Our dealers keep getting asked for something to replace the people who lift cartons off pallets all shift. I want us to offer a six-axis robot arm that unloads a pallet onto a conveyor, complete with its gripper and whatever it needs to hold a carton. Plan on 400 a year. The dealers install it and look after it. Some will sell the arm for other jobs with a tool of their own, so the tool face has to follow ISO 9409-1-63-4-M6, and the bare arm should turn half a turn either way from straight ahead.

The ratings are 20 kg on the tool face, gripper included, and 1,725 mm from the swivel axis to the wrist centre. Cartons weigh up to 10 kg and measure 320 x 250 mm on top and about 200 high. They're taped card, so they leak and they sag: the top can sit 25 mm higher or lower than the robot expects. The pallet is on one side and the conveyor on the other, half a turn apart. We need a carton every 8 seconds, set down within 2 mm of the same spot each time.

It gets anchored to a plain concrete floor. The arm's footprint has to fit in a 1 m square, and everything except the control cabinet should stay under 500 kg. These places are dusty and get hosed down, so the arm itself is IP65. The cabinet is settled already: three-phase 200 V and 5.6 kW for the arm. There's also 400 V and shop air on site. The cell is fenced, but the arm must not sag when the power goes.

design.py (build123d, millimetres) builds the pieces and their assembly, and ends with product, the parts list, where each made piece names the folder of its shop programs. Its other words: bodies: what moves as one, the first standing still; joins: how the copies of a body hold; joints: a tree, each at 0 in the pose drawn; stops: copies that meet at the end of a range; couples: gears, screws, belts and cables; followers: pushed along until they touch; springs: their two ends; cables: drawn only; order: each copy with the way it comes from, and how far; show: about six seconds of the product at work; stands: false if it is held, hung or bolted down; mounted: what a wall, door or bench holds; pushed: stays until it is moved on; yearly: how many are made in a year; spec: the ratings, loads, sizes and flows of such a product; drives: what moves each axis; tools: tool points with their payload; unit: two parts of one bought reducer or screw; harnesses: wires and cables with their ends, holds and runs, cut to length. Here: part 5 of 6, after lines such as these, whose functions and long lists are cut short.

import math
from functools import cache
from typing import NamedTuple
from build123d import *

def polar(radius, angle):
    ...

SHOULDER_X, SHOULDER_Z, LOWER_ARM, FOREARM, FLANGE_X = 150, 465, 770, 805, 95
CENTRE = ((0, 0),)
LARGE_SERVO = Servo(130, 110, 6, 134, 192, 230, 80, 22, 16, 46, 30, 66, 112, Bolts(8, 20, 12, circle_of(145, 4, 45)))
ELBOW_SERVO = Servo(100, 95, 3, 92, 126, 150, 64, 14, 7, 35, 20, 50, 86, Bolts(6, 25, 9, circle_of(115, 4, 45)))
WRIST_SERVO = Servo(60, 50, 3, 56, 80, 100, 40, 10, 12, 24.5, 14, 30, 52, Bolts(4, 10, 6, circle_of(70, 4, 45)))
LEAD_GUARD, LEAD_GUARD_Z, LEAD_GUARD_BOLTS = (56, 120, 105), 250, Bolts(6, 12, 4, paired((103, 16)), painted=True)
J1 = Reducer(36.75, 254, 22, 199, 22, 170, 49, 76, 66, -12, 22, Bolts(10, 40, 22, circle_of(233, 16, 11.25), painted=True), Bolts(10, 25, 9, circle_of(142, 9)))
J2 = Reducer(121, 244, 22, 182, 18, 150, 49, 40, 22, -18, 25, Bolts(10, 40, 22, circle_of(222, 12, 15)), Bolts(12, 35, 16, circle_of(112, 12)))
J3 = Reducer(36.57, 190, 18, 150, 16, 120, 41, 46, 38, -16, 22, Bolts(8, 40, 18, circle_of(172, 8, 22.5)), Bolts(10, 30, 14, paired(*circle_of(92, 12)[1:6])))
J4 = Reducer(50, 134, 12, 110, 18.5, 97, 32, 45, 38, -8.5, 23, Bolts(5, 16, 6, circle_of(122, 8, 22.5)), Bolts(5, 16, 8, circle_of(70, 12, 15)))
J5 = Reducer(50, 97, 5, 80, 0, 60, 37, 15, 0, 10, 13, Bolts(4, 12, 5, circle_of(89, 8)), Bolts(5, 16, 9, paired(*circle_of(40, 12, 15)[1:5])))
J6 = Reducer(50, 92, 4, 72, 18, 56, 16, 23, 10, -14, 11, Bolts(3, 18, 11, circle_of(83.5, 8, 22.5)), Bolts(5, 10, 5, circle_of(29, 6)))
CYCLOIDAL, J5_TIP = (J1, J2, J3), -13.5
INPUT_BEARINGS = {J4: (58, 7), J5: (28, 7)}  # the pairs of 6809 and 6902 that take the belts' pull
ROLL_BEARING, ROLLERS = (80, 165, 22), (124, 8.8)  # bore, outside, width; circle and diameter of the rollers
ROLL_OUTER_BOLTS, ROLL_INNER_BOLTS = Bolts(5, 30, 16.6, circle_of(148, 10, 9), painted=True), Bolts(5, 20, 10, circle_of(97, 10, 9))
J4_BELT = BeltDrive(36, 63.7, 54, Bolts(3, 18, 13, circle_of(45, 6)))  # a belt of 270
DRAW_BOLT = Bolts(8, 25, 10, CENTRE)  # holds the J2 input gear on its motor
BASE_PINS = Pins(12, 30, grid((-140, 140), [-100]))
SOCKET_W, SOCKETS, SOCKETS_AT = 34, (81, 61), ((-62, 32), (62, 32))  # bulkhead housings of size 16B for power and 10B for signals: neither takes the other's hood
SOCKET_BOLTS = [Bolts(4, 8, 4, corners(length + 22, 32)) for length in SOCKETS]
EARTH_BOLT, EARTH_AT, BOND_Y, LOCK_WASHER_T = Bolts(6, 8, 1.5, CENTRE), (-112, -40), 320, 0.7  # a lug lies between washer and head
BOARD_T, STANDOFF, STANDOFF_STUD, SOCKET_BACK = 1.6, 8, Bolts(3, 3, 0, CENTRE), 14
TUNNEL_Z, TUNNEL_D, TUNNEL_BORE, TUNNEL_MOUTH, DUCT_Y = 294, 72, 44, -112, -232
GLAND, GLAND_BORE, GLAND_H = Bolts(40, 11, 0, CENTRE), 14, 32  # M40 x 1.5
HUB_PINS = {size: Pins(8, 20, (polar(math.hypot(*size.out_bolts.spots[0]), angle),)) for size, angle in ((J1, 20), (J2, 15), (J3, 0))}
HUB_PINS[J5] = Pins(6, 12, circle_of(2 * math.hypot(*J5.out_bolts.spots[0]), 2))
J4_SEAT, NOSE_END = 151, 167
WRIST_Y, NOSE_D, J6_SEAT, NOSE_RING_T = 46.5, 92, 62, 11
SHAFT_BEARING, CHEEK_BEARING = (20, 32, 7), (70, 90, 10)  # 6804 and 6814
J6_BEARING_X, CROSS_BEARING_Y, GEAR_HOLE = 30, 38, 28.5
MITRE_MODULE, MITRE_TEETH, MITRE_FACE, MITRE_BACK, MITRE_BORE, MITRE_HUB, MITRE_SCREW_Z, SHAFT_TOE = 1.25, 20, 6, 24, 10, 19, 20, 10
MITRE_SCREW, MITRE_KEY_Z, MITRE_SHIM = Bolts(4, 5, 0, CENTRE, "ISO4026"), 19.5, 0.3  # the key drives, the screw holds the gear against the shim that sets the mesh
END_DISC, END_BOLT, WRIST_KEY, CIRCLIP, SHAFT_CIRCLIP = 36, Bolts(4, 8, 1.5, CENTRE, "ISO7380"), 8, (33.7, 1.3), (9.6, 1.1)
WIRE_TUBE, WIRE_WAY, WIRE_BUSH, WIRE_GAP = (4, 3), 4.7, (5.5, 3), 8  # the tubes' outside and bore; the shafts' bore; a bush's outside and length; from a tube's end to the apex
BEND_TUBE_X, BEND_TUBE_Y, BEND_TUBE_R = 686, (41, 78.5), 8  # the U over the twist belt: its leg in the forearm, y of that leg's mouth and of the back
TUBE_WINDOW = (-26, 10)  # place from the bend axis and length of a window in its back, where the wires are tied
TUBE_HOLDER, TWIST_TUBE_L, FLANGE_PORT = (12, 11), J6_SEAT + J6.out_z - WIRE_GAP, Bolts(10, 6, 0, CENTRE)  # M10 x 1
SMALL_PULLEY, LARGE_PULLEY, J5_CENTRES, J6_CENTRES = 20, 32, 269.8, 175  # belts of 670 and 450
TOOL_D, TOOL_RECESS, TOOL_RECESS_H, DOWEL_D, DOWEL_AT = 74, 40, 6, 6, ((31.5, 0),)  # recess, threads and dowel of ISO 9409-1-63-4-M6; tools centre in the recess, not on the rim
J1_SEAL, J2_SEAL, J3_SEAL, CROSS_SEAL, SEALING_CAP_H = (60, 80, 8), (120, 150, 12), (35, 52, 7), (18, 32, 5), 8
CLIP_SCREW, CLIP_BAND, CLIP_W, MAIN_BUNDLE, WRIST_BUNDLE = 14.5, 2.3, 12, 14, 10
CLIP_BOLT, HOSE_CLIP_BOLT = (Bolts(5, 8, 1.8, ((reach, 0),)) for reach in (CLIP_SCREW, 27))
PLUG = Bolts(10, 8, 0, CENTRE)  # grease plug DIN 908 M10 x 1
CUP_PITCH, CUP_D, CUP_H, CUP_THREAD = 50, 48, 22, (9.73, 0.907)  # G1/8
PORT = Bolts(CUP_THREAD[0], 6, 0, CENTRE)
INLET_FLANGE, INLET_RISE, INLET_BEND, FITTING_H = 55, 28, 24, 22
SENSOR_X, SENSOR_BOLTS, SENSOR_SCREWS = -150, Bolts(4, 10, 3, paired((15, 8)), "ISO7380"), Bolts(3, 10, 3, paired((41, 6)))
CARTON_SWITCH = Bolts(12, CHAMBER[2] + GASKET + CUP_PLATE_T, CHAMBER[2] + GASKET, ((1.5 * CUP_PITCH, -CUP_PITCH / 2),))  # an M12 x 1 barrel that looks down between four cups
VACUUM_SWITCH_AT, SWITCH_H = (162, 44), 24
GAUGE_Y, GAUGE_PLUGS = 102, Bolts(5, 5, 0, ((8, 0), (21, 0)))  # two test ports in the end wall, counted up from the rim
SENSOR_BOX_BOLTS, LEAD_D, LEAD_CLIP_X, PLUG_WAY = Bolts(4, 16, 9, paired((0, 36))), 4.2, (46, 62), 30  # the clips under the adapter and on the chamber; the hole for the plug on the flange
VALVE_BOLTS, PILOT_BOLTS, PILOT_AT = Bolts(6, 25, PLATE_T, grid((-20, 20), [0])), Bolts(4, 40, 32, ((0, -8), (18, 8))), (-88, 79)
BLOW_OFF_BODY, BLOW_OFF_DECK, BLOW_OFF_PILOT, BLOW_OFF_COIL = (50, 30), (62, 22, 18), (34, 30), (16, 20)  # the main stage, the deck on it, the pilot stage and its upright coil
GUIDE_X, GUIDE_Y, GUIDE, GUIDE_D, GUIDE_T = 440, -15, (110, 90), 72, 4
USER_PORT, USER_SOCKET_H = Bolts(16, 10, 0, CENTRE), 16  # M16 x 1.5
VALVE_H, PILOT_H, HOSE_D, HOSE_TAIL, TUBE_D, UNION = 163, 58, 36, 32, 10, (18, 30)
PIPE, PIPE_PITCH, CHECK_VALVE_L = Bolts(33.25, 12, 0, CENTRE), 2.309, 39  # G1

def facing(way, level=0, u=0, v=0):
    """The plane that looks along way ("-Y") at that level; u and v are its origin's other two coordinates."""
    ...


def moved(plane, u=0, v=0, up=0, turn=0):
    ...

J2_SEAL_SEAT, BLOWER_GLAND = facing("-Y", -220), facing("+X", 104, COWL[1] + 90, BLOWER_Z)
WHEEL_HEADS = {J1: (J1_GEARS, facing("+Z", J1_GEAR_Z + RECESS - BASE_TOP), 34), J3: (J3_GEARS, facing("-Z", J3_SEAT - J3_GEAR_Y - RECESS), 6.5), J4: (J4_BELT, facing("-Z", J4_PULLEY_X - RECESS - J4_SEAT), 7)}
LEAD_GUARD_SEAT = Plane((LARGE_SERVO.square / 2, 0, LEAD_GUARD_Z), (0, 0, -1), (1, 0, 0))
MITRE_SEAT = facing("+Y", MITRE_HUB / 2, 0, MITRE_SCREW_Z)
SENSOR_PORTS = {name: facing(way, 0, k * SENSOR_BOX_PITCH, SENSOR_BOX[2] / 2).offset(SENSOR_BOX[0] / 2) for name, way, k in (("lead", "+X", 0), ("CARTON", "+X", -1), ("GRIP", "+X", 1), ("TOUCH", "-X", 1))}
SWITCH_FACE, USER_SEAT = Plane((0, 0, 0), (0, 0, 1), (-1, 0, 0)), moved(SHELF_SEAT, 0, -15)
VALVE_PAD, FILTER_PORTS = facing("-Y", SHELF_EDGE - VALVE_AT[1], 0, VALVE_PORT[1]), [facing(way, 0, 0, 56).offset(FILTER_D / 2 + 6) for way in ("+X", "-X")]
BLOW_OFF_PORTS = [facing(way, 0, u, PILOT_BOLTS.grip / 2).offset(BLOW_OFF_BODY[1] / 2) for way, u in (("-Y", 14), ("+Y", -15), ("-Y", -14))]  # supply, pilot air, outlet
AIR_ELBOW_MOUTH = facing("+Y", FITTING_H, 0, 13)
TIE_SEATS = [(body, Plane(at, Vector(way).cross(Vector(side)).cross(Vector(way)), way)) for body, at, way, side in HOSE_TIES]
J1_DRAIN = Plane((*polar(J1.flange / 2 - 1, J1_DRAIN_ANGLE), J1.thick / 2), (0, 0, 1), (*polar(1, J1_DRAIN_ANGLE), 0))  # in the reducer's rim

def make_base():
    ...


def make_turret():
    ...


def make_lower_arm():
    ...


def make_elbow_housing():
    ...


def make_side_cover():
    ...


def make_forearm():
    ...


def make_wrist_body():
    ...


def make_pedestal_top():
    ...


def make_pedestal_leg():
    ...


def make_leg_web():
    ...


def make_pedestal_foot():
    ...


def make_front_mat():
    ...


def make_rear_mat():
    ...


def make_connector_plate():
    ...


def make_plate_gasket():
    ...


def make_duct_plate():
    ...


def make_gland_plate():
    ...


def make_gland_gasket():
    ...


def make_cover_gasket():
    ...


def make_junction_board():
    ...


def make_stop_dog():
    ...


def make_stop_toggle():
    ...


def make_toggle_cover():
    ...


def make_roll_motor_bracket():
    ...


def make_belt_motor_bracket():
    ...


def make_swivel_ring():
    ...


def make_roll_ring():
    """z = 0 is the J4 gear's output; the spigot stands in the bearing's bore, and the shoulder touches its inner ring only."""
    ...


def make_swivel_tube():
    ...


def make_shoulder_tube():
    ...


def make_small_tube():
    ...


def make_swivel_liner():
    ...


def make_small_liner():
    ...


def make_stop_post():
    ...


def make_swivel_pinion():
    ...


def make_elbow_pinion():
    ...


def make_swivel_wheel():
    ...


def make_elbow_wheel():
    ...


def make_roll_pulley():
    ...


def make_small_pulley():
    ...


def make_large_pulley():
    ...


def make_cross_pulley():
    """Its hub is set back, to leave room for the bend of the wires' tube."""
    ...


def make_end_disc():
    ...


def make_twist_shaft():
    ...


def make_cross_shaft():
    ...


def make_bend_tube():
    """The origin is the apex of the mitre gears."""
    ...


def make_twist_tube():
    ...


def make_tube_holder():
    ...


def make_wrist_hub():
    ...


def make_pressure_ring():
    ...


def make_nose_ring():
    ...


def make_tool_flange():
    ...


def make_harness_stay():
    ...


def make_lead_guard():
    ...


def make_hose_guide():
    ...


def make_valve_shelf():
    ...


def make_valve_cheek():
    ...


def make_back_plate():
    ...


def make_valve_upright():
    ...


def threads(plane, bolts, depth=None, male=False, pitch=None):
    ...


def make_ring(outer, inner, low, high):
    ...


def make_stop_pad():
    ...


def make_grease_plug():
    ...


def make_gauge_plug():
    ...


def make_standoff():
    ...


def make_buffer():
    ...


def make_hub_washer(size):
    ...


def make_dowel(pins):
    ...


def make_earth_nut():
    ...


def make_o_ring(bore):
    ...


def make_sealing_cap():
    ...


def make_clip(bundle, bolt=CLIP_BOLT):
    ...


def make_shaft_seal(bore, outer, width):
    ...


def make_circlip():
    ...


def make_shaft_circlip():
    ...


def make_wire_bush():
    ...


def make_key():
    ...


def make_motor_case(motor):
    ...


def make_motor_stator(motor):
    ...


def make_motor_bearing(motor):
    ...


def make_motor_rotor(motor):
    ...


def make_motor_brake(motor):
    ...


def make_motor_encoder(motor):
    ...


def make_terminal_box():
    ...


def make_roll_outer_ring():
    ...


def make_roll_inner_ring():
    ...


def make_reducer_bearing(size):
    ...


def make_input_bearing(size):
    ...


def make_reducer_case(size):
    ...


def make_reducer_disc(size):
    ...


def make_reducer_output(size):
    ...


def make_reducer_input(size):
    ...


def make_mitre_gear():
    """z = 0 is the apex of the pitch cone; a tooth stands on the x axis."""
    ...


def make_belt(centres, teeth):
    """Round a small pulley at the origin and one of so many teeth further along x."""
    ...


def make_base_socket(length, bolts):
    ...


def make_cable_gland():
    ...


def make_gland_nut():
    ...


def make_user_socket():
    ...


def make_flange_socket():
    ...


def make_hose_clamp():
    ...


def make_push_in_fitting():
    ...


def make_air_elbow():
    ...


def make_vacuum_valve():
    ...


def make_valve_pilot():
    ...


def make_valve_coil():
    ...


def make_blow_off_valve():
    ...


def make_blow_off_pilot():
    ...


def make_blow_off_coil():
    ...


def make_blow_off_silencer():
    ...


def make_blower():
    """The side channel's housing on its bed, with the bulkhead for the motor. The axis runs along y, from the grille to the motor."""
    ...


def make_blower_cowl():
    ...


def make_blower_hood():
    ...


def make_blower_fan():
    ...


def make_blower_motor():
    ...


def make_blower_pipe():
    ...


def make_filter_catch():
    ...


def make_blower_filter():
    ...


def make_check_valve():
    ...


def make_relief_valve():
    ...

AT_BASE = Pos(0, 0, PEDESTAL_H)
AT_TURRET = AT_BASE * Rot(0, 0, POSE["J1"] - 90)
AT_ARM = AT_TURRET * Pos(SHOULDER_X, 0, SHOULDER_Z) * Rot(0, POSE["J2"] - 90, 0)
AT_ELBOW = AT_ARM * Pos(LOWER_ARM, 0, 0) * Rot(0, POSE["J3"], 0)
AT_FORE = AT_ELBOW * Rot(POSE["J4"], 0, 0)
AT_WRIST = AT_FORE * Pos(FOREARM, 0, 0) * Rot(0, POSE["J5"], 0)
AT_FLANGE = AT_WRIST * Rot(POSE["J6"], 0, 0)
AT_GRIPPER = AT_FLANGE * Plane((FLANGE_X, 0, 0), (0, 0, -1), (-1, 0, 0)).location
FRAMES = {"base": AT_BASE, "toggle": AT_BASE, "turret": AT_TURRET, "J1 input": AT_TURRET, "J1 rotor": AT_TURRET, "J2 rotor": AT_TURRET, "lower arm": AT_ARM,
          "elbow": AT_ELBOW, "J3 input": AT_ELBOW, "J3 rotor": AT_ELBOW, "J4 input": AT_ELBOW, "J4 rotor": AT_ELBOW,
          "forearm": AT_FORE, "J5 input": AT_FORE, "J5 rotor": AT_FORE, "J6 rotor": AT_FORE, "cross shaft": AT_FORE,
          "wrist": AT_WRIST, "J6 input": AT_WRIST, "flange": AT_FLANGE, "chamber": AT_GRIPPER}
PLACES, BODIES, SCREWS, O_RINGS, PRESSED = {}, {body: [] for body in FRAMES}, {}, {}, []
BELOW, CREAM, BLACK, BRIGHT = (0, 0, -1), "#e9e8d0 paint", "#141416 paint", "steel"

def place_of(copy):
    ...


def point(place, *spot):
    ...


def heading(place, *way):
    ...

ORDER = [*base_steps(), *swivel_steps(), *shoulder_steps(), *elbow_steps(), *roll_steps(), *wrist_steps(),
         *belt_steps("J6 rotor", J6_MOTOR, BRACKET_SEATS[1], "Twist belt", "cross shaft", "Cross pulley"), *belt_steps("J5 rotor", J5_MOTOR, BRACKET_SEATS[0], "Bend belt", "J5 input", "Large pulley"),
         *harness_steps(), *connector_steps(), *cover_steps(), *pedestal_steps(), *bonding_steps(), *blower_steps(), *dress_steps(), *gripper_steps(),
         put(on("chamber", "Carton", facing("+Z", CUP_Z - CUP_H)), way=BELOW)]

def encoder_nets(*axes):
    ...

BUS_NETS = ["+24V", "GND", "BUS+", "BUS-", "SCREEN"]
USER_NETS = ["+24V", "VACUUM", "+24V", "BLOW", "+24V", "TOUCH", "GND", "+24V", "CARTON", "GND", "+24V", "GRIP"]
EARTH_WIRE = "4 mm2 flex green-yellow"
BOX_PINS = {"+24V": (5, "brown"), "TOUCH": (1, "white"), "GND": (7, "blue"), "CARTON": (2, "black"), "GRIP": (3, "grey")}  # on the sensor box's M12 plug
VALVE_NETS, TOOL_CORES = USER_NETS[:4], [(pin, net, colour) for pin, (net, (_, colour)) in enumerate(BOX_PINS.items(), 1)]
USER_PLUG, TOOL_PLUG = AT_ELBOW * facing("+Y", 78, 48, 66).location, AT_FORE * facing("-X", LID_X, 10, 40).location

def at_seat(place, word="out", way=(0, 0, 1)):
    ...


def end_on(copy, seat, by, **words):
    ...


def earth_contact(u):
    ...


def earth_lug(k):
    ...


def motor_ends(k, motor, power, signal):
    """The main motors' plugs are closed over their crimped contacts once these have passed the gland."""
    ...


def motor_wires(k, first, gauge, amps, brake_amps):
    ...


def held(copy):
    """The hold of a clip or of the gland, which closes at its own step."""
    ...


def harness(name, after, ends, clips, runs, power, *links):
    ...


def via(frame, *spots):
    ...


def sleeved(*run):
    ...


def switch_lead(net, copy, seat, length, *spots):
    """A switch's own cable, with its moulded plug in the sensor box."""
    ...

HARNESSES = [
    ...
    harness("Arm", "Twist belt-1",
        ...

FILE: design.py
            {"power": end_on("Base socket-1", facing("-Z", -SOCKET_BACK, 0, 9), "ferrule", pitch=3.4), "board": {"board": "Junction board-1", "ref": "J3"},
             "signal": end_on("Signal socket-1", facing("-Z", -SOCKET_BACK, -18, 9), "ferrule", pitch=2.9),
             "bus": {"board": "IO board-1", "ref": "J1"}, "io": {"board": "IO board-1", "ref": "J2"},
             "user": {"by": "Micro-Fit 2x2", "body": "elbow", "mates": "User lead.plug", "after": "User socket-1", **at_seat(USER_PLUG)},
             "tool": {"by": "PicoBlade 5", "body": "forearm", "mates": "Tool lead.plug", "after": "Flange socket-1", **at_seat(TOOL_PLUG)},
             **motor_ends(3, ELBOW_SERVO, "Mini-Fit 2x3", "JST XA 6"), **{end: words for k in (4, 5, 6) for end, words in motor_ends(k, WRIST_SERVO, "Micro-Fit 2x3", "JST PA 6").items()}},
            {"base": "Harness clip-1", "deck": "Harness clip-3", "duct": "Harness clip-4", "hatch": "Harness clip-5", "cap": "Harness clip-6", "elbow": "Harness clip-7", "roll": "Wrist harness clip-1", "fork": "Wrist harness clip-2"},
            [sleeved("power", 220, *via(AT_BASE, (50, 198, 116), (15, 180, 70), (-12, 150, 42)), "base"), ["board", 165, *via(AT_BASE, (-24, 170, 36)), "base"],
             ["signal", 200, *via(AT_BASE, (-36, 195, 115), (-28, 165, 56)), "base"],
             sleeved("base", 385, *via(AT_BASE, (-22, 50, 28), (-14, 6, 62), (-6, 6, 150)), *via(AT_TURRET, (3, -9, 255)), "deck"),
             sleeved("deck", 390, *via(AT_TURRET, (2, -28, 339), (0, -60, 326), (0, -125, TUNNEL_Z), (0, -228, TUNNEL_Z), (22, -260, 320)), "duct"),
             sleeved("duct", 470, *via(AT_TURRET, (120, -258, 432), (150, -235, 465)), *via(AT_ARM, (35, -185, 0), (150, -172, 0)), "hatch"), sleeved("hatch", 435, *via(AT_ARM, (500, -190, 0)), "cap"),
             sleeved("cap", 380, *via(AT_ARM, (755, -198, 0), (LOWER_ARM, -165, 0)), *via(AT_ELBOW, (0, -60, 0), (0, 40, 5)), "elbow"),
             sleeved("elbow", 240, *via(AT_ELBOW, (16, 140, 14), (42, 118, 26), (36, 40, 22), (46, 4, 4)), "roll"),
             sleeved("roll", 420, *via(AT_FORE, (120, 0, 0), (205, 0, 0), (330, 0, -12)), "fork"),
             ["hatch", 105, *via(AT_ARM, (320, -185, 12)), "bus"], sleeved("cap", 395, *via(AT_ARM, (520, -205, 15), (400, -185, 10)), "io"),
             sleeved("elbow", 195, *via(AT_ELBOW, (-14, 136, 28), (-48, 112, 80), (-66, 80, 92)), "motor3"), sleeved("elbow", 150, *via(AT_ELBOW, (-18, 134, 18), (-52, 118, 56), (-66, 96, 60)), "encoder3"),
             sleeved("elbow", 110, *via(AT_ELBOW, (8, 138, -4), (24, 132, -28)), "motor4"), sleeved("elbow", 105, *via(AT_ELBOW, (0, 134, -8), (8, 120, -32)), "encoder4"),
             sleeved("elbow", 145, *via(AT_ELBOW, (10, 138, 24), (42, 124, 60)), "user"),
             ["fork", 42, *via(AT_FORE, (484, 10, 3)), "motor5"], ["fork", 70, *via(AT_FORE, (486, 25, 16)), "encoder5"],
             ["fork", 175, *via(AT_FORE, (505, -4, 36), (565, -8, 35), (580, -16, 15)), "motor6"], ["fork", 185, *via(AT_FORE, (505, -14, 36), (565, -25, 35), (585, -35, 12)), "encoder6"],
             ["fork", 140, *via(AT_FORE, (505, 8, 36)), "tool"]],
            motor_wires(3, 0, "AWG18", 6, 0.7) + [wire for k in (4, 5, 6) for wire in motor_wires(k, 6 * (k - 3), "AWG22", 2, 0.3)]
            + [[net, f"io.{USER_NETS.index(net, len(VALVE_NETS)) + 1}", f"tool.{pin}", f"AWG26 flex {colour}", 0.1] for pin, net, colour in TOOL_CORES],
            *(("board", 6 * (k - 3), f"encoder{k}", encoder_nets(k)) for k in (3, 4, 5, 6)), ("signal", 0, "bus", BUS_NETS), ("io", 0, "user", VALVE_NETS)),
    harness("User lead", "User socket-1",  # the socket is screwed home with its leads free; their crimped contacts then go into the housing
            {"socket": end_on("User socket-1", facing("-Z", -USER_PORT.length), "lead", pitch=1.5),
             "plug": {"by": "Micro-Fit 2x2", "body": "elbow", "mates": "Arm.user", "fitted_in_place": True, **at_seat(USER_PLUG, way=BELOW)}}, {},
            [sleeved("socket", 140, *via(AT_ELBOW, (4, -10, 80), (40, 35, 68)), "plug")], [], ("socket", 0, "plug", VALVE_NETS)),
    {"name": "Tool lead", "after": "Flange socket-1",  # drawn through both tubes by a cord, which is turned at the apex through the grease port; it twists along both axes
     "ends": {"socket": end_on("Flange socket-1", facing("-Z", -FLANGE_PORT.length), "lead", pitch=0.4),
              "plug": {"by": "PicoBlade 5", "body": "forearm", "mates": "Arm.tool", "fitted_in_place": True, **at_seat(TOOL_PLUG, way=BELOW)}},
     "holds": {"window": {"tie": "Bend tube-1", **at_seat(AT_FORE * Pos(FOREARM + TUBE_WINDOW[0], BEND_TUBE_Y[1], 0), "along", (-1, 0, 0))}},
     "runs": [["socket", 182, *via(AT_WRIST, (J6_SEAT, 0, 0), (J6_BEARING_X, 0, 0), (WIRE_GAP, 0, 0)),
               *via(AT_FORE, (FOREARM, WIRE_GAP, 0), (FOREARM, CROSS_BEARING_Y, 0), (FOREARM, BEND_TUBE_Y[1] - BEND_TUBE_R, 0), (FOREARM - BEND_TUBE_R, BEND_TUBE_Y[1], 0)), "window"],
              {"cover": "shrink", "via": ["window", 258, *via(AT_FORE, (BEND_TUBE_X + BEND_TUBE_R, BEND_TUBE_Y[1], 0), (BEND_TUBE_X, BEND_TUBE_Y[1] - BEND_TUBE_R, 0), (BEND_TUBE_X, BEND_TUBE_Y[0], 0),
                                                              (680, 24, 12), (655, 12, 36), (615, 10, 35)), "plug"]}],
     "wires": [[net, f"socket.{pin}", f"plug.{pin}", f"AWG30 PTFE {colour}", 0.1] for pin, net, colour in TOOL_CORES]},
    {"name": "Gripper lead", "after": "@adapter",  # its loop takes up the stroke of the chamber
     "ends": {"flange": end_on("Flange socket-1", facing("+Z", TOOL_RECESS_H), "M8 5", exit=heading(AT_GRIPPER, 1, 0, 0)), "box": end_on("Sensor box-1", SENSOR_PORTS["lead"], "M12 8", after="Rod cap-1")},
     "holds": {"adapter": held("Lead clip-1"), "chamber": held("Lead clip-2")},
     "runs": [["flange", 42, "adapter", 165, *via(AT_GRIPPER, (106, 10, -68)), "chamber", 31, "box"]],
     "cables": [{"kind": "5x0.14 robot cable", "d": LEAD_D, "from": "flange", "to": "box", "cores": [[net, str(pin), str(BOX_PINS[net][0]), colour, 0.1] for pin, net, colour in TOOL_CORES]}]},
    {"name": "Valves", "after": "Hose guide-1",
     "ends": {"user": end_on("User socket-1", facing("+Z", USER_SOCKET_H), "M12 4"), "vacuum": end_on("Valve coil-1", facing("-Y", -48, 0, 12), "lead"),
              "blow": end_on("Blow off coil-1", facing("+X", BLOW_OFF_COIL[0] / 2, 0, BLOW_OFF_COIL[1] - 4), "lead")},
     "runs": [["user", 310, *via(AT_ELBOW, (-25, -8, 205), (-85, 16, 185), (-110, 6, 260), (-140, 10, 312)), "vacuum"], ["user", 250, *via(AT_ELBOW, (-25, -14, 205), (-85, 6, 190), (-112, -2, 275)), "blow"]],
     "wires": [[net, f"user.{k + 1}", f"{('vacuum', 'blow')[k // 2]}.{k % 2 + 1}", f"AWG22 flex {('red', 'blue')[k % 2]}", 0.3] for k, net in enumerate(VALVE_NETS)]},
    switch_lead("TOUCH", "Light switch-1", facing("-Y", -10, -12, SENSOR_SCREWS.spots[0][0]), 105, (-132, 34, 30), (-100, 40, 11)),
    switch_lead("CARTON", "Carton switch-1", facing("-X", -CARTON_SWITCH.size / 2, 0, SWITCH_H / 2), 56),
    switch_lead("GRIP", "Vacuum switch-1", facing("-X", -8, 0, SWITCH_H - 7), 134, (122, 38, 16), (82, 39, 11)),
    harness("Plate earth", "Earth lock washer-1", {"supply": earth_contact(28), "plate": earth_lug(2)}, {}, [["supply", 125, "plate"]], [["PE", "supply.1", "plate.1", EARTH_WIRE]]),
    harness("Base earth", "Earth lock washer-1", {"supply": earth_contact(35), "base": earth_lug(1)}, {}, [["supply", 180, *via(AT_BASE, (108, 212, 140)), "base"]], [["PE", "supply.1", "base.1", EARTH_WIRE]]),
    harness("Earth strap", "Earth lock washer-4", {"plate": earth_lug(3), "pedestal": earth_lug(4)}, {}, [["plate", 80, "pedestal"]], [["PE", "plate.1", "pedestal.1", EARTH_WIRE]]),
    {"name": "Blower supply", "after": "Blower-1", "runs": [["motor", 420, *via(place_of("Blower-1"), (200, 370, 65), (330, 490, 10)), "cabinet"]],
     "ends": {"motor": end_on("Blower motor-1", BLOWER_GLAND, "lead"), "cabinet": {"by": "open", **at_seat(place_of("Blower-1") * Pos(450, 520, 6), way=(-1, 0, 0))}},
     "cables": [{"kind": "4x1.5 rubber cable", "d": 9, "from": "cabinet", "to": "motor",
                 "cores": [[net, str(pin), str(pin), colour, amps] for pin, (net, colour, amps) in enumerate((("L1", "brown", 3.3), ("L2", "black", 3.3), ("L3", "grey", 3.3), ("PE", "green-yellow", 0)), 1)]}]},
]


def hose(d, finish, *stops):
    """A stop is a mouth (body, place, 1 if the hose leaves it) or a body and points in its frame."""
    spots = [(body, point(rest[0], 0, 0, 0), heading(rest[0], 0, 0, rest[1])) if isinstance(spot, Location) else (body, point(FRAMES[body], *spot), None) for body, *rest in stops for spot in rest if not isinstance(spot, int)]
    ways = [way or list((Vector(spots[min(k + 1, len(spots) - 1)][1]) - Vector(spots[max(k - 1, 0)][1])).normalized()) for k, (_, _, way) in enumerate(spots)]
    return {"d": d, "finish": finish, "through": [[body, at, way] for (body, at, _), way in zip(spots, ways)]}


def union(tube, stop):
    """A black push-in union on an air tube."""
    body, at, way = tube["through"][stop]
    return {"d": UNION[0], "finish": "black plastic", "through": [[body, list(Vector(at) + Vector(way) * side * UNION[1] / 2), way] for side in (-1, 1)]}


# Vacuum runs from the cups through chamber, valve and filter to the blower; shop air feeds the blow-off, and by a tee both valves' pilots; five ties hold the tubes to the hoses.
RIBBED, BLUE = "#c2ae9b plastic", "#4aa8ee plastic"
CLAMPS, FITTINGS = PLACES["Hose clamp"], [place * Pos(0, 0, FITTING_H) for place in PLACES["Air fitting"]]
TIED = [(body, FRAMES[body] * seat.location, 1) for body, seat in TIE_SEATS]
TEE = AT_ELBOW * Plane((-214, 30, 391), (-1, -8, 1), (1, 0, 1)).location  # over the vacuum valve: the pilot air runs along z, and its branch leaves along x
BESIDE = [(body, tuple(moved(seat, (HOSE_D + TUBE_D) / 2).origin)) for body, seat in TIE_SEATS]
TIE_LOOP = [polar(HOSE_D / 2 + 1 + TUBE_D * (angle == 0), angle) for angle in range(-180, 181, 36)]
HOSES = [
    hose(HOSE_D, RIBBED, ("base", CLAMPS[0], 1),  # its spare length lies in three coils round the blower
         ("base", (-652, 165, 118), (-611, 125, 14), (-625, 85, -83), (-676, 18, -148), (-762, -32, -182), (-854, -42, -188), (-941, -35, -188), (-1030, 15, -187), (-1097, 85, -170), (-1130, 168, -125), (-1111, 252, -65), (-1030, 335, 15)),
         ("base", (-919, 350, 100), (-800, 335, 160), (-712, 285, 184), (-680, 200, 192), (-700, 120, 167), (-751, 85, 125), (-803, 80, 82), (-865, 85, 34), (-938, 108, 4), (-990, 152, -58), (-1016, 225, -132), (-1038, 315, -182)),
         ("base", (-1005, 420, -188), (-880, 485, -186), (-710, 470, -180), (-572, 387, -179), (-484, 262, -188), (-446, 144, -188), (-482, 36, -180), (-608, -52, -158), (-773, -74, -138), (-924, -45, -140), (-1010, 50, -150),
          (-1070, 199, -184), (-1113, 354, -188), (-1082, 493, -176), (-1001, 574, -120), (-890, 582, -35), (-783, 535, 8), (-711, 450, 0), (-650, 305, -48), (-572, 170, -74), (-528, 62, -36), (-450, 0, 28), (-340, 45, 55)),
         TIED[0], ("turret", (85, -310, 220), (135, -310, 365)), ("lower arm", (150, -300, -24)), ("lower arm", place_of("Hose clip-1") * facing("+Y", 0, 0, CLIP_BAND + HOSE_D / 2).location, 1), ("lower arm", (445, -268, 95), (520, -235, 240)),
         TIED[1], ("elbow", (-485, 45, 105), (-465, 80, 175), (-380, 85, 200)), ("elbow", CLAMPS[1], -1)),
    hose(HOSE_D, RIBBED, ("elbow", CLAMPS[2], 1), ("elbow", (115, 70, 193)), TIED[2], ("forearm", (370, -25, 150), (GUIDE_X, -46, 107), (490, -10, 92), (455, 60, 80)),
         ("elbow", (336, 115, 75)), TIED[3], ("elbow", (105, 200, 94), (50, 225, 45)), TIED[4], ("elbow", (305, 230, -112), (460, 190, -116)), ("chamber", (232, 0, -36)), ("chamber", CLAMPS[3], -1)),
    hose(TUBE_D, BLUE, ("base", (-665, -150, -130), (-572, -112, -108), (-495, -88, -40), (-452, -72, 14), (-320, 15, 45)), BESIDE[0], ("turret", (55, -310, 215), (150, -340, 365)),
         ("lower arm", (130, -270, -113), (365, -255, -118), (600, -255, -77), (760, -265, 40)), ("elbow", (-120, -215, 55), (-130, -130, 85), (-118, -82, 120)), ("elbow", FITTINGS[0], -1)),
    hose(TUBE_D - 2, BLUE, ("base", (-845, -72, -172), (-790, -88, -174), (-700, -118, -196), (-615, -138, -203), (-545, -140, -198), (-498, -125, -150), (-478, -108, -45), (-450, -90, 14), (-305, 5, 40), (-245, 75, 108)),
         ("turret", (42, -310, 215), (130, -345, 380)), ("lower arm", (150, -326, -24), (335, -288, 18), (445, -296, 95), (570, -280, 248)), BESIDE[1],
         ("elbow", (-350, 28, 170), (-300, 48, 270), (-250, 42, 355)), ("elbow", TEE * Pos(0, 0, -UNION[1] / 2), 1), ("elbow", TEE * Pos(0, 0, UNION[1] / 2), 1), ("elbow", (-184, 50, 408)),
         ("elbow", place_of("Valve pilot-1") * Pos(0, 0, PILOT_H), -1)),
    hose(TUBE_D - 2, BLUE, ("elbow", TEE * facing("+X", UNION[0] / 2).location, 1), ("elbow", (-204, -28, 396), (-158, -70, 353), (-120, -100, 292)), ("elbow", FITTINGS[1], -1)),
    hose(TUBE_D, BLUE, ("elbow", place_of("Air elbow-1") * AIR_ELBOW_MOUTH.location, 1), ("elbow", (-55, -101, 183), (-5, -83, 197), (70, -35, 203), (150, 2, 190)), BESIDE[2], ("forearm", (GUIDE_X, -71, 123), (520, -15, 100), (470, 70, 108)),
         ("elbow", (339, 110, 105)), BESIDE[3], ("elbow", (110, 198, 126), (10, 235, 96), (40, 266, 10)), BESIDE[4], ("elbow", (297, 255, -69), (474, 200, -80), (600, 120, -72)), ("chamber", (135, 40, -28)), ("chamber", FITTINGS[2], -1)),
    *(hose(3, "black plastic", (body, *(tuple(seat.from_local_coords(Vector(*spot))) for spot in TIE_LOOP))) for body, seat in TIE_SEATS),
]
HOSES += [union(HOSES[3], 1), union(HOSES[4], 0), hose(UNION[0], "black plastic", *(("elbow", TEE * Pos(0, 0, side * UNION[1] / 2), 1) for side in (-1, 1)))]

# Pieces

MADE = {
    ("ductile iron", CREAM): "Base, Turret",
    ("aluminium A356", CREAM): "Lower arm, Elbow housing, Elbow dome, Elbow cap, Duct cover, Forearm, Side cover, Wrist body",
    ("aluminium A356", "#2b2c31 paint"): "Chamber",
    ("mild steel S235", CREAM): "Pedestal top, Pedestal leg, Leg web, Pedestal foot, Connector plate, Arm hatch",
    ("structural steel S355", CREAM): "Stop dog, Toggle cover, Lead guard",
    ("alloy steel 42CrMo4", CREAM): "Stop toggle",
    ("structural steel S355", "#2b2c31 paint"): "Hose guide, Gland plate",
    ("mild steel S235", "zinc steel"): "Belt motor bracket, Harness stay",
    ("steel C45", CREAM): "Swivel ring",
    ("steel C45", "blackened steel"): "Swivel tube, Small tube, Stop post, Tool flange",
    ("steel C45", "nickel"): "Shoulder tube",
    ("steel C45", BRIGHT): "Twist shaft, Cross shaft, Wrist hub, Pressure ring",
    ("hardened shaft steel", "chrome"): "Guide rod",
    ("case-hardening steel 16MnCr5", BRIGHT): "Swivel pinion, Swivel wheel, Elbow pinion, Elbow wheel",
    ("aluminium 6061-T6", CREAM): "Roll ring, Nose ring",
    ("aluminium 6061-T6", "aluminium"): "Roll motor bracket, Roll pulley, Small pulley, Cross pulley, Large pulley, Tube holder, Adapter plate, Centring ring, Gripper post, Valve shelf, Back plate, Valve upright, Valve cheek",
    ("aluminium 6061-T6", "#d8404f paint"): "Carrier plate",
    ("aluminium 6061-T6", "#2b2c31 paint"): "Cup plate",
    ("aluminium 5052-H32", CREAM): "Duct plate, Forearm lid",
    ("stainless steel 304", "stainless steel"): "Rod cap, Stop plate, End disc, Sensor bracket, Sensor flag, Gripper spring, Bend tube, Twist tube",
    ("rubber NBR", "black rubber"): "Plate gasket, Gland gasket, Chamber gasket, Inlet gasket",
    ("acetal (POM)", "white plastic"): "Swivel liner, Small liner",
    ("rubber NBR", "#c9c8b4 plastic"): "Hatch gasket, Lid gasket, Cover gasket, Dome gasket, Cap gasket, Duct gasket",
    ("felt", "#85858d plastic"): "Front mat, Rear mat",
    ("FR4", "#1c6b3a plastic"): "Junction board, IO board",
}


def bought(name, finish, material, grams, threads=(), **words):
    return {"bought": name, "finish": finish, "material": material, "grams": grams, **({"threads": threads} if threads else {}), **words}


def stud(bolts, pitch=None, plane=Plane.XY):
    return threads(plane, bolts, bolts.length, True, pitch)


def servo_pieces(name, label, *grams):
    parts = (("case", BLACK, "aluminium"), ("stator", "copper", "steel"), ("rotor", BRIGHT, "steel"), ("brake", BLACK, "steel"), ("encoder", "black plastic", "PA6"), ("bearing", BRIGHT, "steel"))
    return {f"{name} {part}": bought(label, finish, material, mass) for (part, finish, material), mass in zip(parts, grams)}


def reducer_pieces(name, size, rating, *grams):
    label = f"{'cycloidal' if size in CYCLOIDAL else 'strain wave'} reducer, {size.ratio} to 1, {rating} N m" + ", sealed, its input in two ball bearings" * (size in INPUT_BEARINGS) + ", without output bearing" * (size == J4)
    head = threads(WHEEL_HEADS[size][1], WHEEL_HEADS[size][0].bolts) if size in WHEEL_HEADS else threads(facing("-Z", J5_TIP), END_BOLT) * (size == J5)
    parts = (("case", threads(J1_DRAIN, PLUG, pitch=1) * (size == J1)), ("output", threads(facing("+Z", size.out_z), size.out_bolts)), ("input", head), ("bearing", []), ("disc" if size in CYCLOIDAL else "input bearing", []))
    finish = {J1: CREAM, J6: "blackened steel"}.get(size, BRIGHT)
    return {f"{name} {part}": bought(label, finish if part == "case" else BRIGHT, "steel", mass, tappings) for (part, tappings), mass in zip(parts, grams) if mass}


MAIN_MOTOR = "AC servo motor 200 V 2.7 kW, 10.3 N m, 4500 rpm, with 24 V brake and absolute encoder"
BLOWER, VALVE, CHEEK = "side channel blower 400 V 1.3 kW with inlet filter", "3/2 vacuum valve G1 with 24 V pilot, open to the blower without power", "thin section ball bearing 6814-2RS, 70 x 90 x 10"
BLOW_OFF = "2/2 solenoid valve G1/8 with outside pilot air, 24 V 3 W"
ROLL = "bolted crossed roller bearing 80 x 165 x 22, static 50.9 kN, sealed on both sides"
PIECES = {
    **{name: {"folder": name.lower().replace(" ", "_"), "material": material, "finish": finish} for (material, finish), names in MADE.items() for name in names.split(", ")},
    **servo_pieces("Main motor", MAIN_MOTOR, 2300, 4200, 2700, 2000, 200, 160),
    **servo_pieces("Elbow motor", "AC servo motor 200 V 1.2 kW, 3.8 N m, 5000 rpm, with 24 V brake and absolute encoder", 1100, 1700, 1100, 950, 80, 55),
    **servo_pieces("Wrist motor", "AC servo motor 200 V 300 W, 0.95 N m, 6000 rpm, with 24 V brake and absolute encoder", 260, 340, 270, 300, 30, 20),
    "Main motor terminal box": bought(MAIN_MOTOR, "zinc steel", "aluminium", 250),
    **reducer_pieces("Swivel reducer", J1, 980, 7700, 5400, 1700, 700, 1150),
    **reducer_pieces("Shoulder reducer", J2, 1078, 6300, 5400, 400, 800, 1100),
    **reducer_pieces("Elbow reducer", J3, 490, 3300, 2700, 340, 500, 500),
    **reducer_pieces("Roll reducer", J4, 76, 1300, 650, 480, None, 40),
    "Roll bearing outer ring": bought(ROLL, CREAM, "bearing steel", 1479),
    "Roll bearing inner ring": bought(ROLL, BRIGHT, "bearing steel", 1121, threads(facing("+Z", ROLL_BEARING[2]), ROLL_INNER_BOLTS, ROLL_BEARING[2])),
    **reducer_pieces("Bend reducer", J5, 51, 740, 250, 180, 80, 16),
    **reducer_pieces("Twist reducer", J6, 33, 490, 190, 140, 40),
    "Mitre gear": bought("mitre gear, module 1.25, 20 teeth, hardened, bore 10 with keyway", "blackened steel", "steel", 30, threads(MITRE_SEAT, MITRE_SCREW, (MITRE_HUB - MITRE_BORE) / 2)),
    "Bend belt": bought("timing belt HTD 5M, 9 wide, endless, 670 long, 134 teeth", "black rubber", "rubber", 24),
    "Twist belt": bought("timing belt HTD 5M, 9 wide, endless, 450 long, 90 teeth", "black rubber", "rubber", 16),
    "Roll belt": bought("timing belt HTD 5M, 9 wide, endless, 270 long, 54 teeth", "black rubber", "rubber", 10),
    "Mitre shim": bought("shim ring DIN 988 10 x 16 x 0.3", BRIGHT, "steel", 0.3),
    "Shaft bearing inner ring": {"bought": "BEARING 6804"}, "Shaft bearing outer ring": {"bought": "BEARING 6804"},
    "Cheek bearing inner ring": bought(CHEEK, BRIGHT, "steel", 50), "Cheek bearing outer ring": bought(CHEEK, BRIGHT, "steel", 85),
    "Circlip": bought("bore circlip DIN 472 32 x 1.2", "blackened steel", "spring steel", 2, flexible=True),
    "Key": bought("parallel key DIN 6885 A 3 x 3 x 8", BRIGHT, "steel", 0.5),
    "Shaft circlip": bought("shaft circlip DIN 471 10 x 1", "blackened steel", "spring steel", 0.3, flexible=True),
    "Wire bush": bought("wrapped plain bush, PTFE-lined, 4 x 5.5 x 3", "brass", "bronze", 0.3),
    "Swivel seal": bought("shaft seal DIN 3760 A 60 x 80 x 8, NBR", "black rubber", "rubber NBR", 25), "Elbow seal": bought("shaft seal DIN 3760 A 35 x 52 x 7, NBR", "black rubber", "rubber NBR", 12),
    "Buffer": bought("polyurethane rubber sleeve 29 x 44 x 23, 95 Shore A", "black rubber", "rubber", 24), "Cross seal": bought("shaft seal 18 x 32 x 5, FKM", "black rubber", "rubber", 5),
    "Shoulder seal": bought("shaft seal DIN 3760 A 120 x 150 x 12, NBR", "black rubber", "rubber NBR", 100), "Sealing cap": bought("end cover seal 35 x 8, NBR on a steel cup", "black rubber", "rubber NBR", 9),
    "Stop pad": bought("polyurethane rubber pad 20 x 18 x 8, 95 Shore A", "black rubber", "rubber", 3),
    "Grease plug": bought("screw plug DIN 908 M10 x 1", "zinc steel", "steel", 7, stud(PLUG, 1)),
    "Grease plug painted": bought("screw plug DIN 908 M10 x 1", CREAM, "steel", 7, stud(PLUG, 1)),
    "Blanking plug": bought("screw plug DIN 908 M10 x 1", "blackened steel", "steel", 7, stud(PLUG, 1)),
    "Gauge plug": bought("screw plug M5 with sealing ring", "brass", "brass", 2, stud(GAUGE_PLUGS._replace(spots=CENTRE))),
    "Cable gland": bought("cable gland M40 x 1.5 with reducing seal 10 to 16, IP68", "#9a9a9e plastic", "PA6", 45, stud(GLAND, 1.5)),
    "Gland nut": bought("gland lock nut M40 x 1.5", "#9a9a9e plastic", "PA6", 5, threads(facing("-Z"), GLAND, 6, pitch=1.5)),
    "Large dowel": {"bought": "ISO2338 12x30"},
    **{f"Diamond pin {d}": bought(f"diamond locating pin {d} x {length}, shank s6, head e7, hardened and ground", BRIGHT, "steel", grams) for (d, length, _), grams in ((BASE_PINS, 23), (HUB_PINS[J1], 7), (HUB_PINS[J5], 2))},
    "Harness clip": bought("rubber-lined P-clip DIN 3016, 14 x 12", "black rubber", "steel", 8), "Wrist harness clip": bought("rubber-lined P-clip DIN 3016, 10 x 12", "black rubber", "steel", 7),
    "Lead clip": bought("rubber-lined P-clip DIN 3016, 4 x 12", "black rubber", "steel", 5), "Hose clip": bought("rubber-lined P-clip DIN 3016, 36 x 12", "black rubber", "steel", 16),
    "Sensor box": bought("passive sensor distribution box, three M8 sockets of 3 poles to one M12 plug of 8, IP67", "black plastic", "PBT", 55),
    "Standoff": bought("male-female hexagon standoff M3 x 8 + 3, brass", "brass", "brass", 2, stud(STANDOFF_STUD) + threads(facing("+Z", STANDOFF), STANDOFF_STUD, 6)),
    "Base socket": bought("heavy-duty connector in a bulkhead housing 16B, modular, 36 crimp pins and earth, 500 V 16 A", "#8d9094 paint", "aluminium", 240),
    "Signal socket": bought("heavy-duty connector in a bulkhead housing 10B, 42 crimp sockets, 250 V 10 A", "#8d9094 paint", "aluminium", 190),
    "User socket": bought("M12 panel socket, 4 poles, with flying leads", "chrome", "brass", 25, stud(USER_PORT, 1.5)),
    "Flange socket": bought("M8 panel socket, 5 poles, potted, IP67, with flying leads", "chrome", "brass", 8, stud(FLANGE_PORT, 1)),
    "Ball bush": bought("flanged linear ball bush LMF16, 16 x 28 x 37", "chrome", "steel", 120),
    "Suction cup": bought("bellows suction cup 48, G1/8, with restrictor", "#12865a plastic", "TPU", 22, stud(PORT, CUP_THREAD[1], facing("-Z"))),
    "Hose elbow": bought("flanged hose elbow 32, 45 degrees", "stainless steel", "stainless steel", 220),
    "Hose clamp": bought("worm-drive hose clamp 25 to 40, on the hose's cuff", "stainless steel", "stainless steel", 25),
    "Air fitting": bought("push-in fitting G1/8 for 10 mm tube", "chrome", "brass", 20, stud(PORT, CUP_THREAD[1])),
    "Light switch": bought("diffuse light switch 24 V, PNP, range 20", "black plastic", "PBT", 25, threads(-SWITCH_FACE, SENSOR_SCREWS)),
    "Carton switch": bought("diffuse light switch M12 x 1 with lock nut, 24 V, PNP, range 40", "brass", "brass", 30, stud(CARTON_SWITCH._replace(spots=CENTRE), 1)),
    "Vacuum switch": bought("electronic vacuum switch G1/8, 24 V, PNP, closes at 0.14 bar, opens at 0.13", "black plastic", "PBT", 20, stud(PORT, CUP_THREAD[1])),  # the open pad stands at 0.11; it takes 14 sealed cups or more
    "Relief valve": bought("vacuum relief valve G1, set to 0.17 bar, 80 m3/h", "brass", "brass", 380, stud(PIPE, PIPE_PITCH)),
    "Check valve": bought("non-return valve G1 with hose tail 32", "brass", "brass", 190, stud(PIPE, PIPE_PITCH)),
    "Vacuum valve": bought(VALVE, "black plastic", "PVC", 1100, threads(VALVE_PAD, VALVE_BOLTS)), "Valve pilot": bought(VALVE, "brass", "brass", 140), "Valve coil": bought(VALVE, "black plastic", "PA6", 60),
    "Blow off valve": bought(BLOW_OFF, "aluminium", "aluminium", 170, [thread for port in BLOW_OFF_PORTS for thread in threads(port, PORT, pitch=CUP_THREAD[1])]),
    "Blow off pilot": bought(BLOW_OFF, "aluminium", "aluminium", 38), "Blow off coil": bought(BLOW_OFF, "#c4c6cc plastic", "PA6", 22), "Blow off silencer": bought(BLOW_OFF, "nickel", "brass", 10),
    "Air elbow": bought("push-in swivel elbow G1/8 for 10 mm tube", "chrome", "brass", 28, stud(PORT, CUP_THREAD[1])),
    "Blower": bought(BLOWER, "#d9dbdc paint", "aluminium", 8000), "Blower motor": bought(BLOWER, "#d9dbdc paint", "steel", 8800), "Blower pipe": bought(BLOWER, "zinc steel", "steel", 230),
    "Blower cowl": bought(BLOWER, "#cfd4e0 plastic", "PA6", 620), "Blower hood": bought(BLOWER, "#cdcdc6 plastic", "PA6", 220), "Blower fan": bought(BLOWER, "black plastic", "PA6", 130),
    "Filter catch": bought(BLOWER, "zinc steel", "steel", 10), "Blower filter": bought(BLOWER, BLACK, "steel", 1370, [thread for port in FILTER_PORTS for thread in threads(port, PIPE, pitch=PIPE_PITCH)]),
    "Carton": bought("corrugated carton 320 x 250 x 205", "#d39a68 paint", "card", 400, prop=True),
    "Dowel": {"bought": "ISO2338 6x12"}, "Base washer": {"bought": "ISO7089 M16", "finish": CREAM},
    "Earth lock washer": bought("serrated lock washer DIN 6798 A 6.4", "zinc steel", "spring steel", 0.4),
    "Shoulder washer": {"bought": "ISO7089 M12"}, "Elbow washer": {"bought": "ISO7089 M10"}, "Earth nut": {"bought": "ISO4032 M6"},
    **O_RINGS,
    **SCREWS,
}
PIECES["Main motor brake"]["threads"] = threads(LEAD_GUARD_SEAT, LEAD_GUARD_BOLTS)
PIECES["Main motor rotor"]["threads"] = threads(facing("-Z", -LARGE_SERVO.tip), DRAW_BOLT)
PIECES["Wrist motor rotor"]["threads"] = threads(facing("-Z", -WRIST_SERVO.tip), END_BOLT)


# Motion

AXES = {  # the bodies that it joins, its frame and direction, then N m rated and at the peak, and degrees a second
    "J1": ("base", "turret", AT_TURRET, (0, 0, 1), 980, 2450, 190),
    "J2": ("turret", "lower arm", AT_ARM, (0, 1, 0), 1060, 2690, 205),
    "J3": ("lower arm", "elbow", AT_ELBOW, (0, 1, 0), 400, 1200, 210),
    "J4": ("elbow", "forearm", AT_FORE * Pos(NOSE_END, 0, 0), (1, 0, 0), 48, 140, 400),
    "J5": ("forearm", "wrist", AT_WRIST, (0, 1, 0), 51, 127, 360),
    "J6": ("wrist", "flange", AT_FLANGE * Pos(J6_SEAT, 0, 0), (1, 0, 0), 33, 73, 610),
}
# Turns of each input on its carrier for one of the axis. A cycloidal output follows its input, a strain wave output opposes it;
# the J1 input is carried by the output's side, and on J3 it is the case that moves.
REDUCTIONS = (("J1 input", "Swivel", J1.ratio - 1), ("J2 rotor", "Shoulder", J2.ratio), ("J3 input", "Elbow", -J3.ratio),
              ("J4 input", "Roll", -J4.ratio), ("J5 input", "Bend", -J5.ratio), ("J6 input", "Twist", -J6.ratio))


def spindle(body, carrier, along):
    """The hinge of a rotor or shaft, parallel to one of the axes."""
    return {"name": body, "type": "hinge", "on": carrier, "moves": body, "at": point(place_of(BODIES[body][0]), 0, 0, 0), "axis": heading(AXES[along][2], *AXES[along][3])}


def reaching(j1, j2, j3, j4, j6, seconds):
    return {"move": {"J1": j1, "J2": j2, "J3": j3, "J4": j4, "J5": -j2 - j3, "J6": j6}, "seconds": seconds}


if __name__ == "__main__":
    assembly = Compound(children=[
        PLACES["Pedestal top"][0] * make_pedestal_top(),  # Pedestal top-1
        *[place * make_pedestal_leg() for place in PLACES["Pedestal leg"]],  # Pedestal leg
        *[place * make_leg_web() for place in PLACES["Leg web"]],  # Leg web
        *[place * make_pedestal_foot() for place in PLACES["Pedestal foot"]],  # Pedestal foot
        PLACES["Front mat"][0] * make_front_mat(),  # Front mat-1
        PLACES["Rear mat"][0] * make_rear_mat(),  # Rear mat-1
        PLACES["Blower"][0] * make_blower(),  # Blower-1
        PLACES["Blower cowl"][0] * make_blower_cowl(),  # Blower cowl-1
        PLACES["Blower hood"][0] * make_blower_hood(),  # Blower hood-1
        PLACES["Blower fan"][0] * make_blower_fan(),  # Blower fan-1
        PLACES["Blower motor"][0] * make_blower_motor(),  # Blower motor-1
        PLACES["Blower pipe"][0] * make_blower_pipe(),  # Blower pipe-1
        *[place * make_filter_catch() for place in PLACES["Filter catch"]],  # Filter catch
        PLACES["Blower filter"][0] * make_blower_filter(),  # Blower filter-1
        PLACES["Relief valve"][0] * make_relief_valve(),  # Relief valve-1
        PLACES["Check valve"][0] * make_check_valve(),  # Check valve-1
        *[place * make_hose_clamp() for place in PLACES["Hose clamp"]],  # Hose clamp
        PLACES["Base"][0] * make_base(),  # Base-1
        *[place * make_clip(MAIN_BUNDLE) for place in PLACES["Harness clip"]],  # Harness clip
        *[place * make_ring(11, 6.4, 0, LOCK_WASHER_T) for place in PLACES["Earth lock washer"]],  # Earth lock washer
        *[place * make_ring(30, 17, 0, 3) for place in PLACES["Base washer"]],  # Base washer
        PLACES["Stop toggle"][0] * make_stop_toggle(),  # Stop toggle-1
        PLACES["Toggle cover"][0] * make_toggle_cover(),  # Toggle cover-1
        *[place * make_stop_pad() for place in PLACES["Stop pad"]],  # Stop pad
        PLACES["Swivel reducer case"][0] * make_reducer_case(J1),  # Swivel reducer case-1
        *[place * make_reducer_bearing(J1) for place in PLACES["Swivel reducer bearing"]],  # Swivel reducer bearing
        PLACES["Swivel reducer output"][0] * make_reducer_output(J1),  # Swivel reducer output-1
        *[place * make_reducer_disc(J1) for place in PLACES["Swivel reducer disc"]],  # Swivel reducer disc
        PLACES["Swivel reducer input"][0] * make_reducer_input(J1),  # Swivel reducer input-1
        PLACES["Swivel seal"][0] * make_shaft_seal(*J1_SEAL),  # Swivel seal-1
        PLACES["Swivel ring"][0] * make_swivel_ring(),  # Swivel ring-1
        PLACES["Swivel wheel"][0] * make_swivel_wheel(),  # Swivel wheel-1
        PLACES["O ring 208"][0] * make_o_ring(208),  # O ring 208-1
        PLACES["Turret"][0] * make_turret(),  # Turret-1
        PLACES["Stop dog"][0] * make_stop_dog(),  # Stop dog-1
        PLACES["Swivel tube"][0] * make_swivel_tube(),  # Swivel tube-1
        *[place * make_swivel_liner() for place in PLACES["Swivel liner"]],  # Swivel liner
        *[place * make_dowel(BASE_PINS) for place in PLACES["Large dowel"]],  # Large dowel
        *[place * make_grease_plug() for place in PLACES["Grease plug painted"]],  # Grease plug painted
        *[place * make_grease_plug() for place in PLACES["Grease plug"]],  # Grease plug
        *[place * make_grease_plug() for place in PLACES["Blanking plug"]],  # Blanking plug
        *[place * make_gauge_plug() for place in PLACES["Gauge plug"]],  # Gauge plug
        *[place * make_o_ring(110) for place in PLACES["O ring 110"]],  # O ring 110
        *[place * make_motor_case(LARGE_SERVO) for place in PLACES["Main motor case"]],  # Main motor case
        *[place * make_motor_stator(LARGE_SERVO) for place in PLACES["Main motor stator"]],  # Main motor stator
        *[place * make_motor_brake(LARGE_SERVO) for place in PLACES["Main motor brake"]],  # Main motor brake
        *[place * make_motor_encoder(LARGE_SERVO) for place in PLACES["Main motor encoder"]],  # Main motor encoder
        *[place * make_terminal_box() for place in PLACES["Main motor terminal box"]],  # Main motor terminal box
        *[place * make_motor_bearing(LARGE_SERVO) for place in PLACES["Main motor bearing"]],  # Main motor bearing
        *[place * make_motor_rotor(LARGE_SERVO) for place in PLACES["Main motor rotor"]],  # Main motor rotor
        PLACES["Swivel pinion"][0] * make_swivel_pinion(),  # Swivel pinion-1
        PLACES["Lead guard"][0] * make_lead_guard(),  # Lead guard-1
        PLACES["Lower arm"][0] * make_lower_arm(),  # Lower arm-1
        PLACES["Sealing cap"][0] * make_sealing_cap(),  # Sealing cap-1
        *[place * make_o_ring(66) for place in PLACES["O ring 66"]],  # O ring 66
        PLACES["O ring 182"][0] * make_o_ring(182),  # O ring 182-1
        PLACES["Shoulder reducer case"][0] * make_reducer_case(J2),  # Shoulder reducer case-1
        *[place * make_reducer_bearing(J2) for place in PLACES["Shoulder reducer bearing"]],  # Shoulder reducer bearing
        PLACES["Shoulder reducer output"][0] * make_reducer_output(J2),  # Shoulder reducer output-1
        *[place * make_reducer_disc(J2) for place in PLACES["Shoulder reducer disc"]],  # Shoulder reducer disc
        PLACES["Shoulder reducer input"][0] * make_reducer_input(J2),  # Shoulder reducer input-1
        *[place * make_stop_post() for place in PLACES["Stop post"]],  # Stop post
        *[place * make_buffer() for place in PLACES["Buffer"]],  # Buffer
        *[place * make_hub_washer(J2) for place in PLACES["Shoulder washer"]],  # Shoulder washer
        PLACES["Shoulder seal"][0] * make_shaft_seal(*J2_SEAL),  # Shoulder seal-1
        PLACES["Duct plate"][0] * make_duct_plate(),  # Duct plate-1
        PLACES["Shoulder tube"][0] * make_shoulder_tube(),  # Shoulder tube-1
        PLACES["Elbow reducer case"][0] * make_reducer_case(J3),  # Elbow reducer case-1
        *[place * make_reducer_bearing(J3) for place in PLACES["Elbow reducer bearing"]],  # Elbow reducer bearing
        PLACES["Elbow reducer output"][0] * make_reducer_output(J3),  # Elbow reducer output-1
        *[place * make_reducer_disc(J3) for place in PLACES["Elbow reducer disc"]],  # Elbow reducer disc
        PLACES["Elbow reducer input"][0] * make_reducer_input(J3),  # Elbow reducer input-1
        PLACES["Elbow wheel"][0] * make_elbow_wheel(),  # Elbow wheel-1
        PLACES["Elbow housing"][0] * make_elbow_housing(),  # Elbow housing-1
        PLACES["Elbow seal"][0] * make_shaft_seal(*J3_SEAL),  # Elbow seal-1
        PLACES["O ring 150"][0] * make_o_ring(150),  # O ring 150-1
        PLACES["O ring 90"][0] * make_o_ring(90),  # O ring 90-1
        *[place * make_hub_washer(J3) for place in PLACES["Elbow washer"]],  # Elbow washer
        *[place * make_small_tube() for place in PLACES["Small tube"]],  # Small tube
        *[place * make_small_liner() for place in PLACES["Small liner"]],  # Small liner
        PLACES["Elbow motor case"][0] * make_motor_case(ELBOW_SERVO),  # Elbow motor case-1
        PLACES["Elbow motor stator"][0] * make_motor_stator(ELBOW_SERVO),  # Elbow motor stator-1
        PLACES["Elbow motor brake"][0] * make_motor_brake(ELBOW_SERVO),  # Elbow motor brake-1
        PLACES["Elbow motor encoder"][0] * make_motor_encoder(ELBOW_SERVO),  # Elbow motor encoder-1
        *[place * make_motor_bearing(ELBOW_SERVO) for place in PLACES["Elbow motor bearing"]],  # Elbow motor bearing
        PLACES["Elbow motor rotor"][0] * make_motor_rotor(ELBOW_SERVO),  # Elbow motor rotor-1
        PLACES["Elbow pinion"][0] * make_elbow_pinion(),  # Elbow pinion-1
        *[place * make_clip(WRIST_BUNDLE) for place in PLACES["Wrist harness clip"]],  # Wrist harness clip
        PLACES["Roll motor bracket"][0] * make_roll_motor_bracket(),  # Roll motor bracket-1
        *[place * make_motor_case(WRIST_SERVO) for place in PLACES["Wrist motor case"]],  # Wrist motor case
        *[place * make_motor_stator(WRIST_SERVO) for place in PLACES["Wrist motor stator"]],  # Wrist motor stator
        *[place * make_motor_brake(WRIST_SERVO) for place in PLACES["Wrist motor brake"]],  # Wrist motor brake
        *[place * make_motor_encoder(WRIST_SERVO) for place in PLACES["Wrist motor encoder"]],  # Wrist motor encoder
        *[place * make_motor_bearing(WRIST_SERVO) for place in PLACES["Wrist motor bearing"]],  # Wrist motor bearing
        *[place * make_motor_rotor(WRIST_SERVO) for place in PLACES["Wrist motor rotor"]],  # Wrist motor rotor
        PLACES["Roll belt"][0] * make_belt(J4_BELT.centres, J4_BELT.teeth),  # Roll belt-1
        *[place * make_end_disc() for place in PLACES["End disc"]],  # End disc
        PLACES["Roll reducer case"][0] * make_reducer_case(J4),  # Roll reducer case-1
        PLACES["Roll bearing outer ring"][0] * make_roll_outer_ring(),  # Roll bearing outer ring-1
        PLACES["Roll bearing inner ring"][0] * make_roll_inner_ring(),  # Roll bearing inner ring-1
        PLACES["Roll reducer output"][0] * make_reducer_output(J4),  # Roll reducer output-1
        PLACES["Roll reducer input"][0] * make_reducer_input(J4),  # Roll reducer input-1
        *[place * make_input_bearing(J4) for place in PLACES["Roll reducer input bearing"]],  # Roll reducer input bearing
        PLACES["Roll pulley"][0] * make_roll_pulley(),  # Roll pulley-1
        PLACES["Roll ring"][0] * make_roll_ring(),  # Roll ring-1
        PLACES["Forearm"][0] * make_forearm(),  # Forearm-1
        PLACES["Twist shaft"][0] * make_twist_shaft(),  # Twist shaft-1
        *[place * make_mitre_gear() for place in PLACES["Mitre gear"]],  # Mitre gear
        *[place * make_ring(16, MITRE_BORE, 0, MITRE_SHIM) for place in PLACES["Mitre shim"]],  # Mitre shim
        *[place * make_ring(23.8, SHAFT_BEARING[0], 0, SHAFT_BEARING[2]) for place in PLACES["Shaft bearing inner ring"]],  # Shaft bearing inner ring
        *[place * make_ring(SHAFT_BEARING[1], 24.3, 0, SHAFT_BEARING[2]) for place in PLACES["Shaft bearing outer ring"]],  # Shaft bearing outer ring
        *[place * make_key() for place in PLACES["Key"]],  # Key
        PLACES["Cross shaft"][0] * make_cross_shaft(),  # Cross shaft-1
        PLACES["Wrist hub"][0] * make_wrist_hub(),  # Wrist hub-1
        PLACES["Cheek bearing inner ring"][0] * make_ring(76, CHEEK_BEARING[0], 0, CHEEK_BEARING[2]),  # Cheek bearing inner ring-1
        PLACES["Cheek bearing outer ring"][0] * make_ring(CHEEK_BEARING[1], 76.2, 0, CHEEK_BEARING[2]),  # Cheek bearing outer ring-1
        PLACES["Circlip"][0] * make_circlip(),  # Circlip-1
        PLACES["Cross seal"][0] * make_shaft_seal(*CROSS_SEAL),  # Cross seal-1
        PLACES["Wrist body"][0] * make_wrist_body(),  # Wrist body-1
        PLACES["Pressure ring"][0] * make_pressure_ring(),  # Pressure ring-1
        PLACES["Bend reducer case"][0] * make_reducer_case(J5),  # Bend reducer case-1
        PLACES["Bend reducer bearing"][0] * make_reducer_bearing(J5),  # Bend reducer bearing-1
        PLACES["Bend reducer output"][0] * make_reducer_output(J5),  # Bend reducer output-1
        PLACES["Bend reducer input"][0] * make_reducer_input(J5),  # Bend reducer input-1
        *[place * make_input_bearing(J5) for place in PLACES["Bend reducer input bearing"]],  # Bend reducer input bearing
        PLACES["Twist reducer case"][0] * make_reducer_case(J6),  # Twist reducer case-1
        PLACES["Twist reducer bearing"][0] * make_reducer_bearing(J6),  # Twist reducer bearing-1
        PLACES["Twist reducer output"][0] * make_reducer_output(J6),  # Twist reducer output-1
        PLACES["Twist reducer input"][0] * make_reducer_input(J6),  # Twist reducer input-1
        *[place * make_shaft_circlip() for place in PLACES["Shaft circlip"]],  # Shaft circlip
        *[place * make_wire_bush() for place in PLACES["Wire bush"]],  # Wire bush
        PLACES["Cross pulley"][0] * make_cross_pulley(),  # Cross pulley-1
        PLACES["Bend tube"][0] * make_bend_tube(),  # Bend tube-1
        PLACES["Twist tube"][0] * make_twist_tube(),  # Twist tube-1
        PLACES["Tube holder"][0] * make_tube_holder(),  # Tube holder-1
        PLACES["Flange socket"][0] * make_flange_socket(),  # Flange socket-1
        PLACES["Nose ring"][0] * make_nose_ring(),  # Nose ring-1
        PLACES["Tool flange"][0] * make_tool_flange(),  # Tool flange-1
        *[place * make_belt_motor_bracket() for place in PLACES["Belt motor bracket"]],  # Belt motor bracket
        *[place * make_small_pulley() for place in PLACES["Small pulley"]],  # Small pulley
        PLACES["Twist belt"][0] * make_belt(J6_CENTRES, SMALL_PULLEY),  # Twist belt-1
        PLACES["Large pulley"][0] * make_large_pulley(),  # Large pulley-1
        PLACES["Bend belt"][0] * make_belt(J5_CENTRES, LARGE_PULLEY),  # Bend belt-1
        PLACES["Valve shelf"][0] * make_valve_shelf(),  # Valve shelf-1
        PLACES["Valve upright"][0] * make_valve_upright(),  # Valve upright-1
        PLACES["Vacuum valve"][0] * make_vacuum_valve(),  # Vacuum valve-1
        PLACES["Valve pilot"][0] * make_valve_pilot(),  # Valve pilot-1
        PLACES["Valve coil"][0] * make_valve_coil(),  # Valve coil-1
        PLACES["Back plate"][0] * make_back_plate(),  # Back plate-1
        PLACES["Blow off valve"][0] * make_blow_off_valve(),  # Blow off valve-1
        PLACES["Blow off pilot"][0] * make_blow_off_pilot(),  # Blow off pilot-1
        PLACES["Blow off coil"][0] * make_blow_off_coil(),  # Blow off coil-1
        PLACES["Blow off silencer"][0] * make_blow_off_silencer(),  # Blow off silencer-1
        PLACES["Air elbow"][0] * make_air_elbow(),  # Air elbow-1
        PLACES["Valve cheek"][0] * make_valve_cheek(),  # Valve cheek-1
        PLACES["Hose clip"][0] * make_clip(HOSE_D, HOSE_CLIP_BOLT),  # Hose clip-1
        *[place * make_push_in_fitting() for place in PLACES["Air fitting"]],  # Air fitting
        PLACES["User socket"][0] * make_user_socket(),  # User socket-1
        PLACES["Gland gasket"][0] * make_gland_gasket(),  # Gland gasket-1
        PLACES["Gland plate"][0] * make_gland_plate(),  # Gland plate-1
        PLACES["Cable gland"][0] * make_cable_gland(),  # Cable gland-1
        PLACES["Gland nut"][0] * make_gland_nut(),  # Gland nut-1
        PLACES["Harness stay"][0] * make_harness_stay(),  # Harness stay-1
        PLACES["Hose guide"][0] * make_hose_guide(),  # Hose guide-1
        PLACES["Plate gasket"][0] * make_plate_gasket(),  # Plate gasket-1
        PLACES["Connector plate"][0] * make_connector_plate(),  # Connector plate-1
        PLACES["Base socket"][0] * make_base_socket(SOCKETS[0], SOCKET_BOLTS[0]),  # Base socket-1
        PLACES["Signal socket"][0] * make_base_socket(SOCKETS[1], SOCKET_BOLTS[1]),  # Signal socket-1
        *[place * make_standoff() for place in PLACES["Standoff"]],  # Standoff
        PLACES["Junction board"][0] * make_junction_board(),  # Junction board-1
        PLACES["Earth nut"][0] * make_earth_nut(),  # Earth nut-1
        *[place * make_cover_gasket() for place in PLACES["Cover gasket"]],  # Cover gasket
        *[place * make_side_cover() for place in PLACES["Side cover"]],  # Side cover
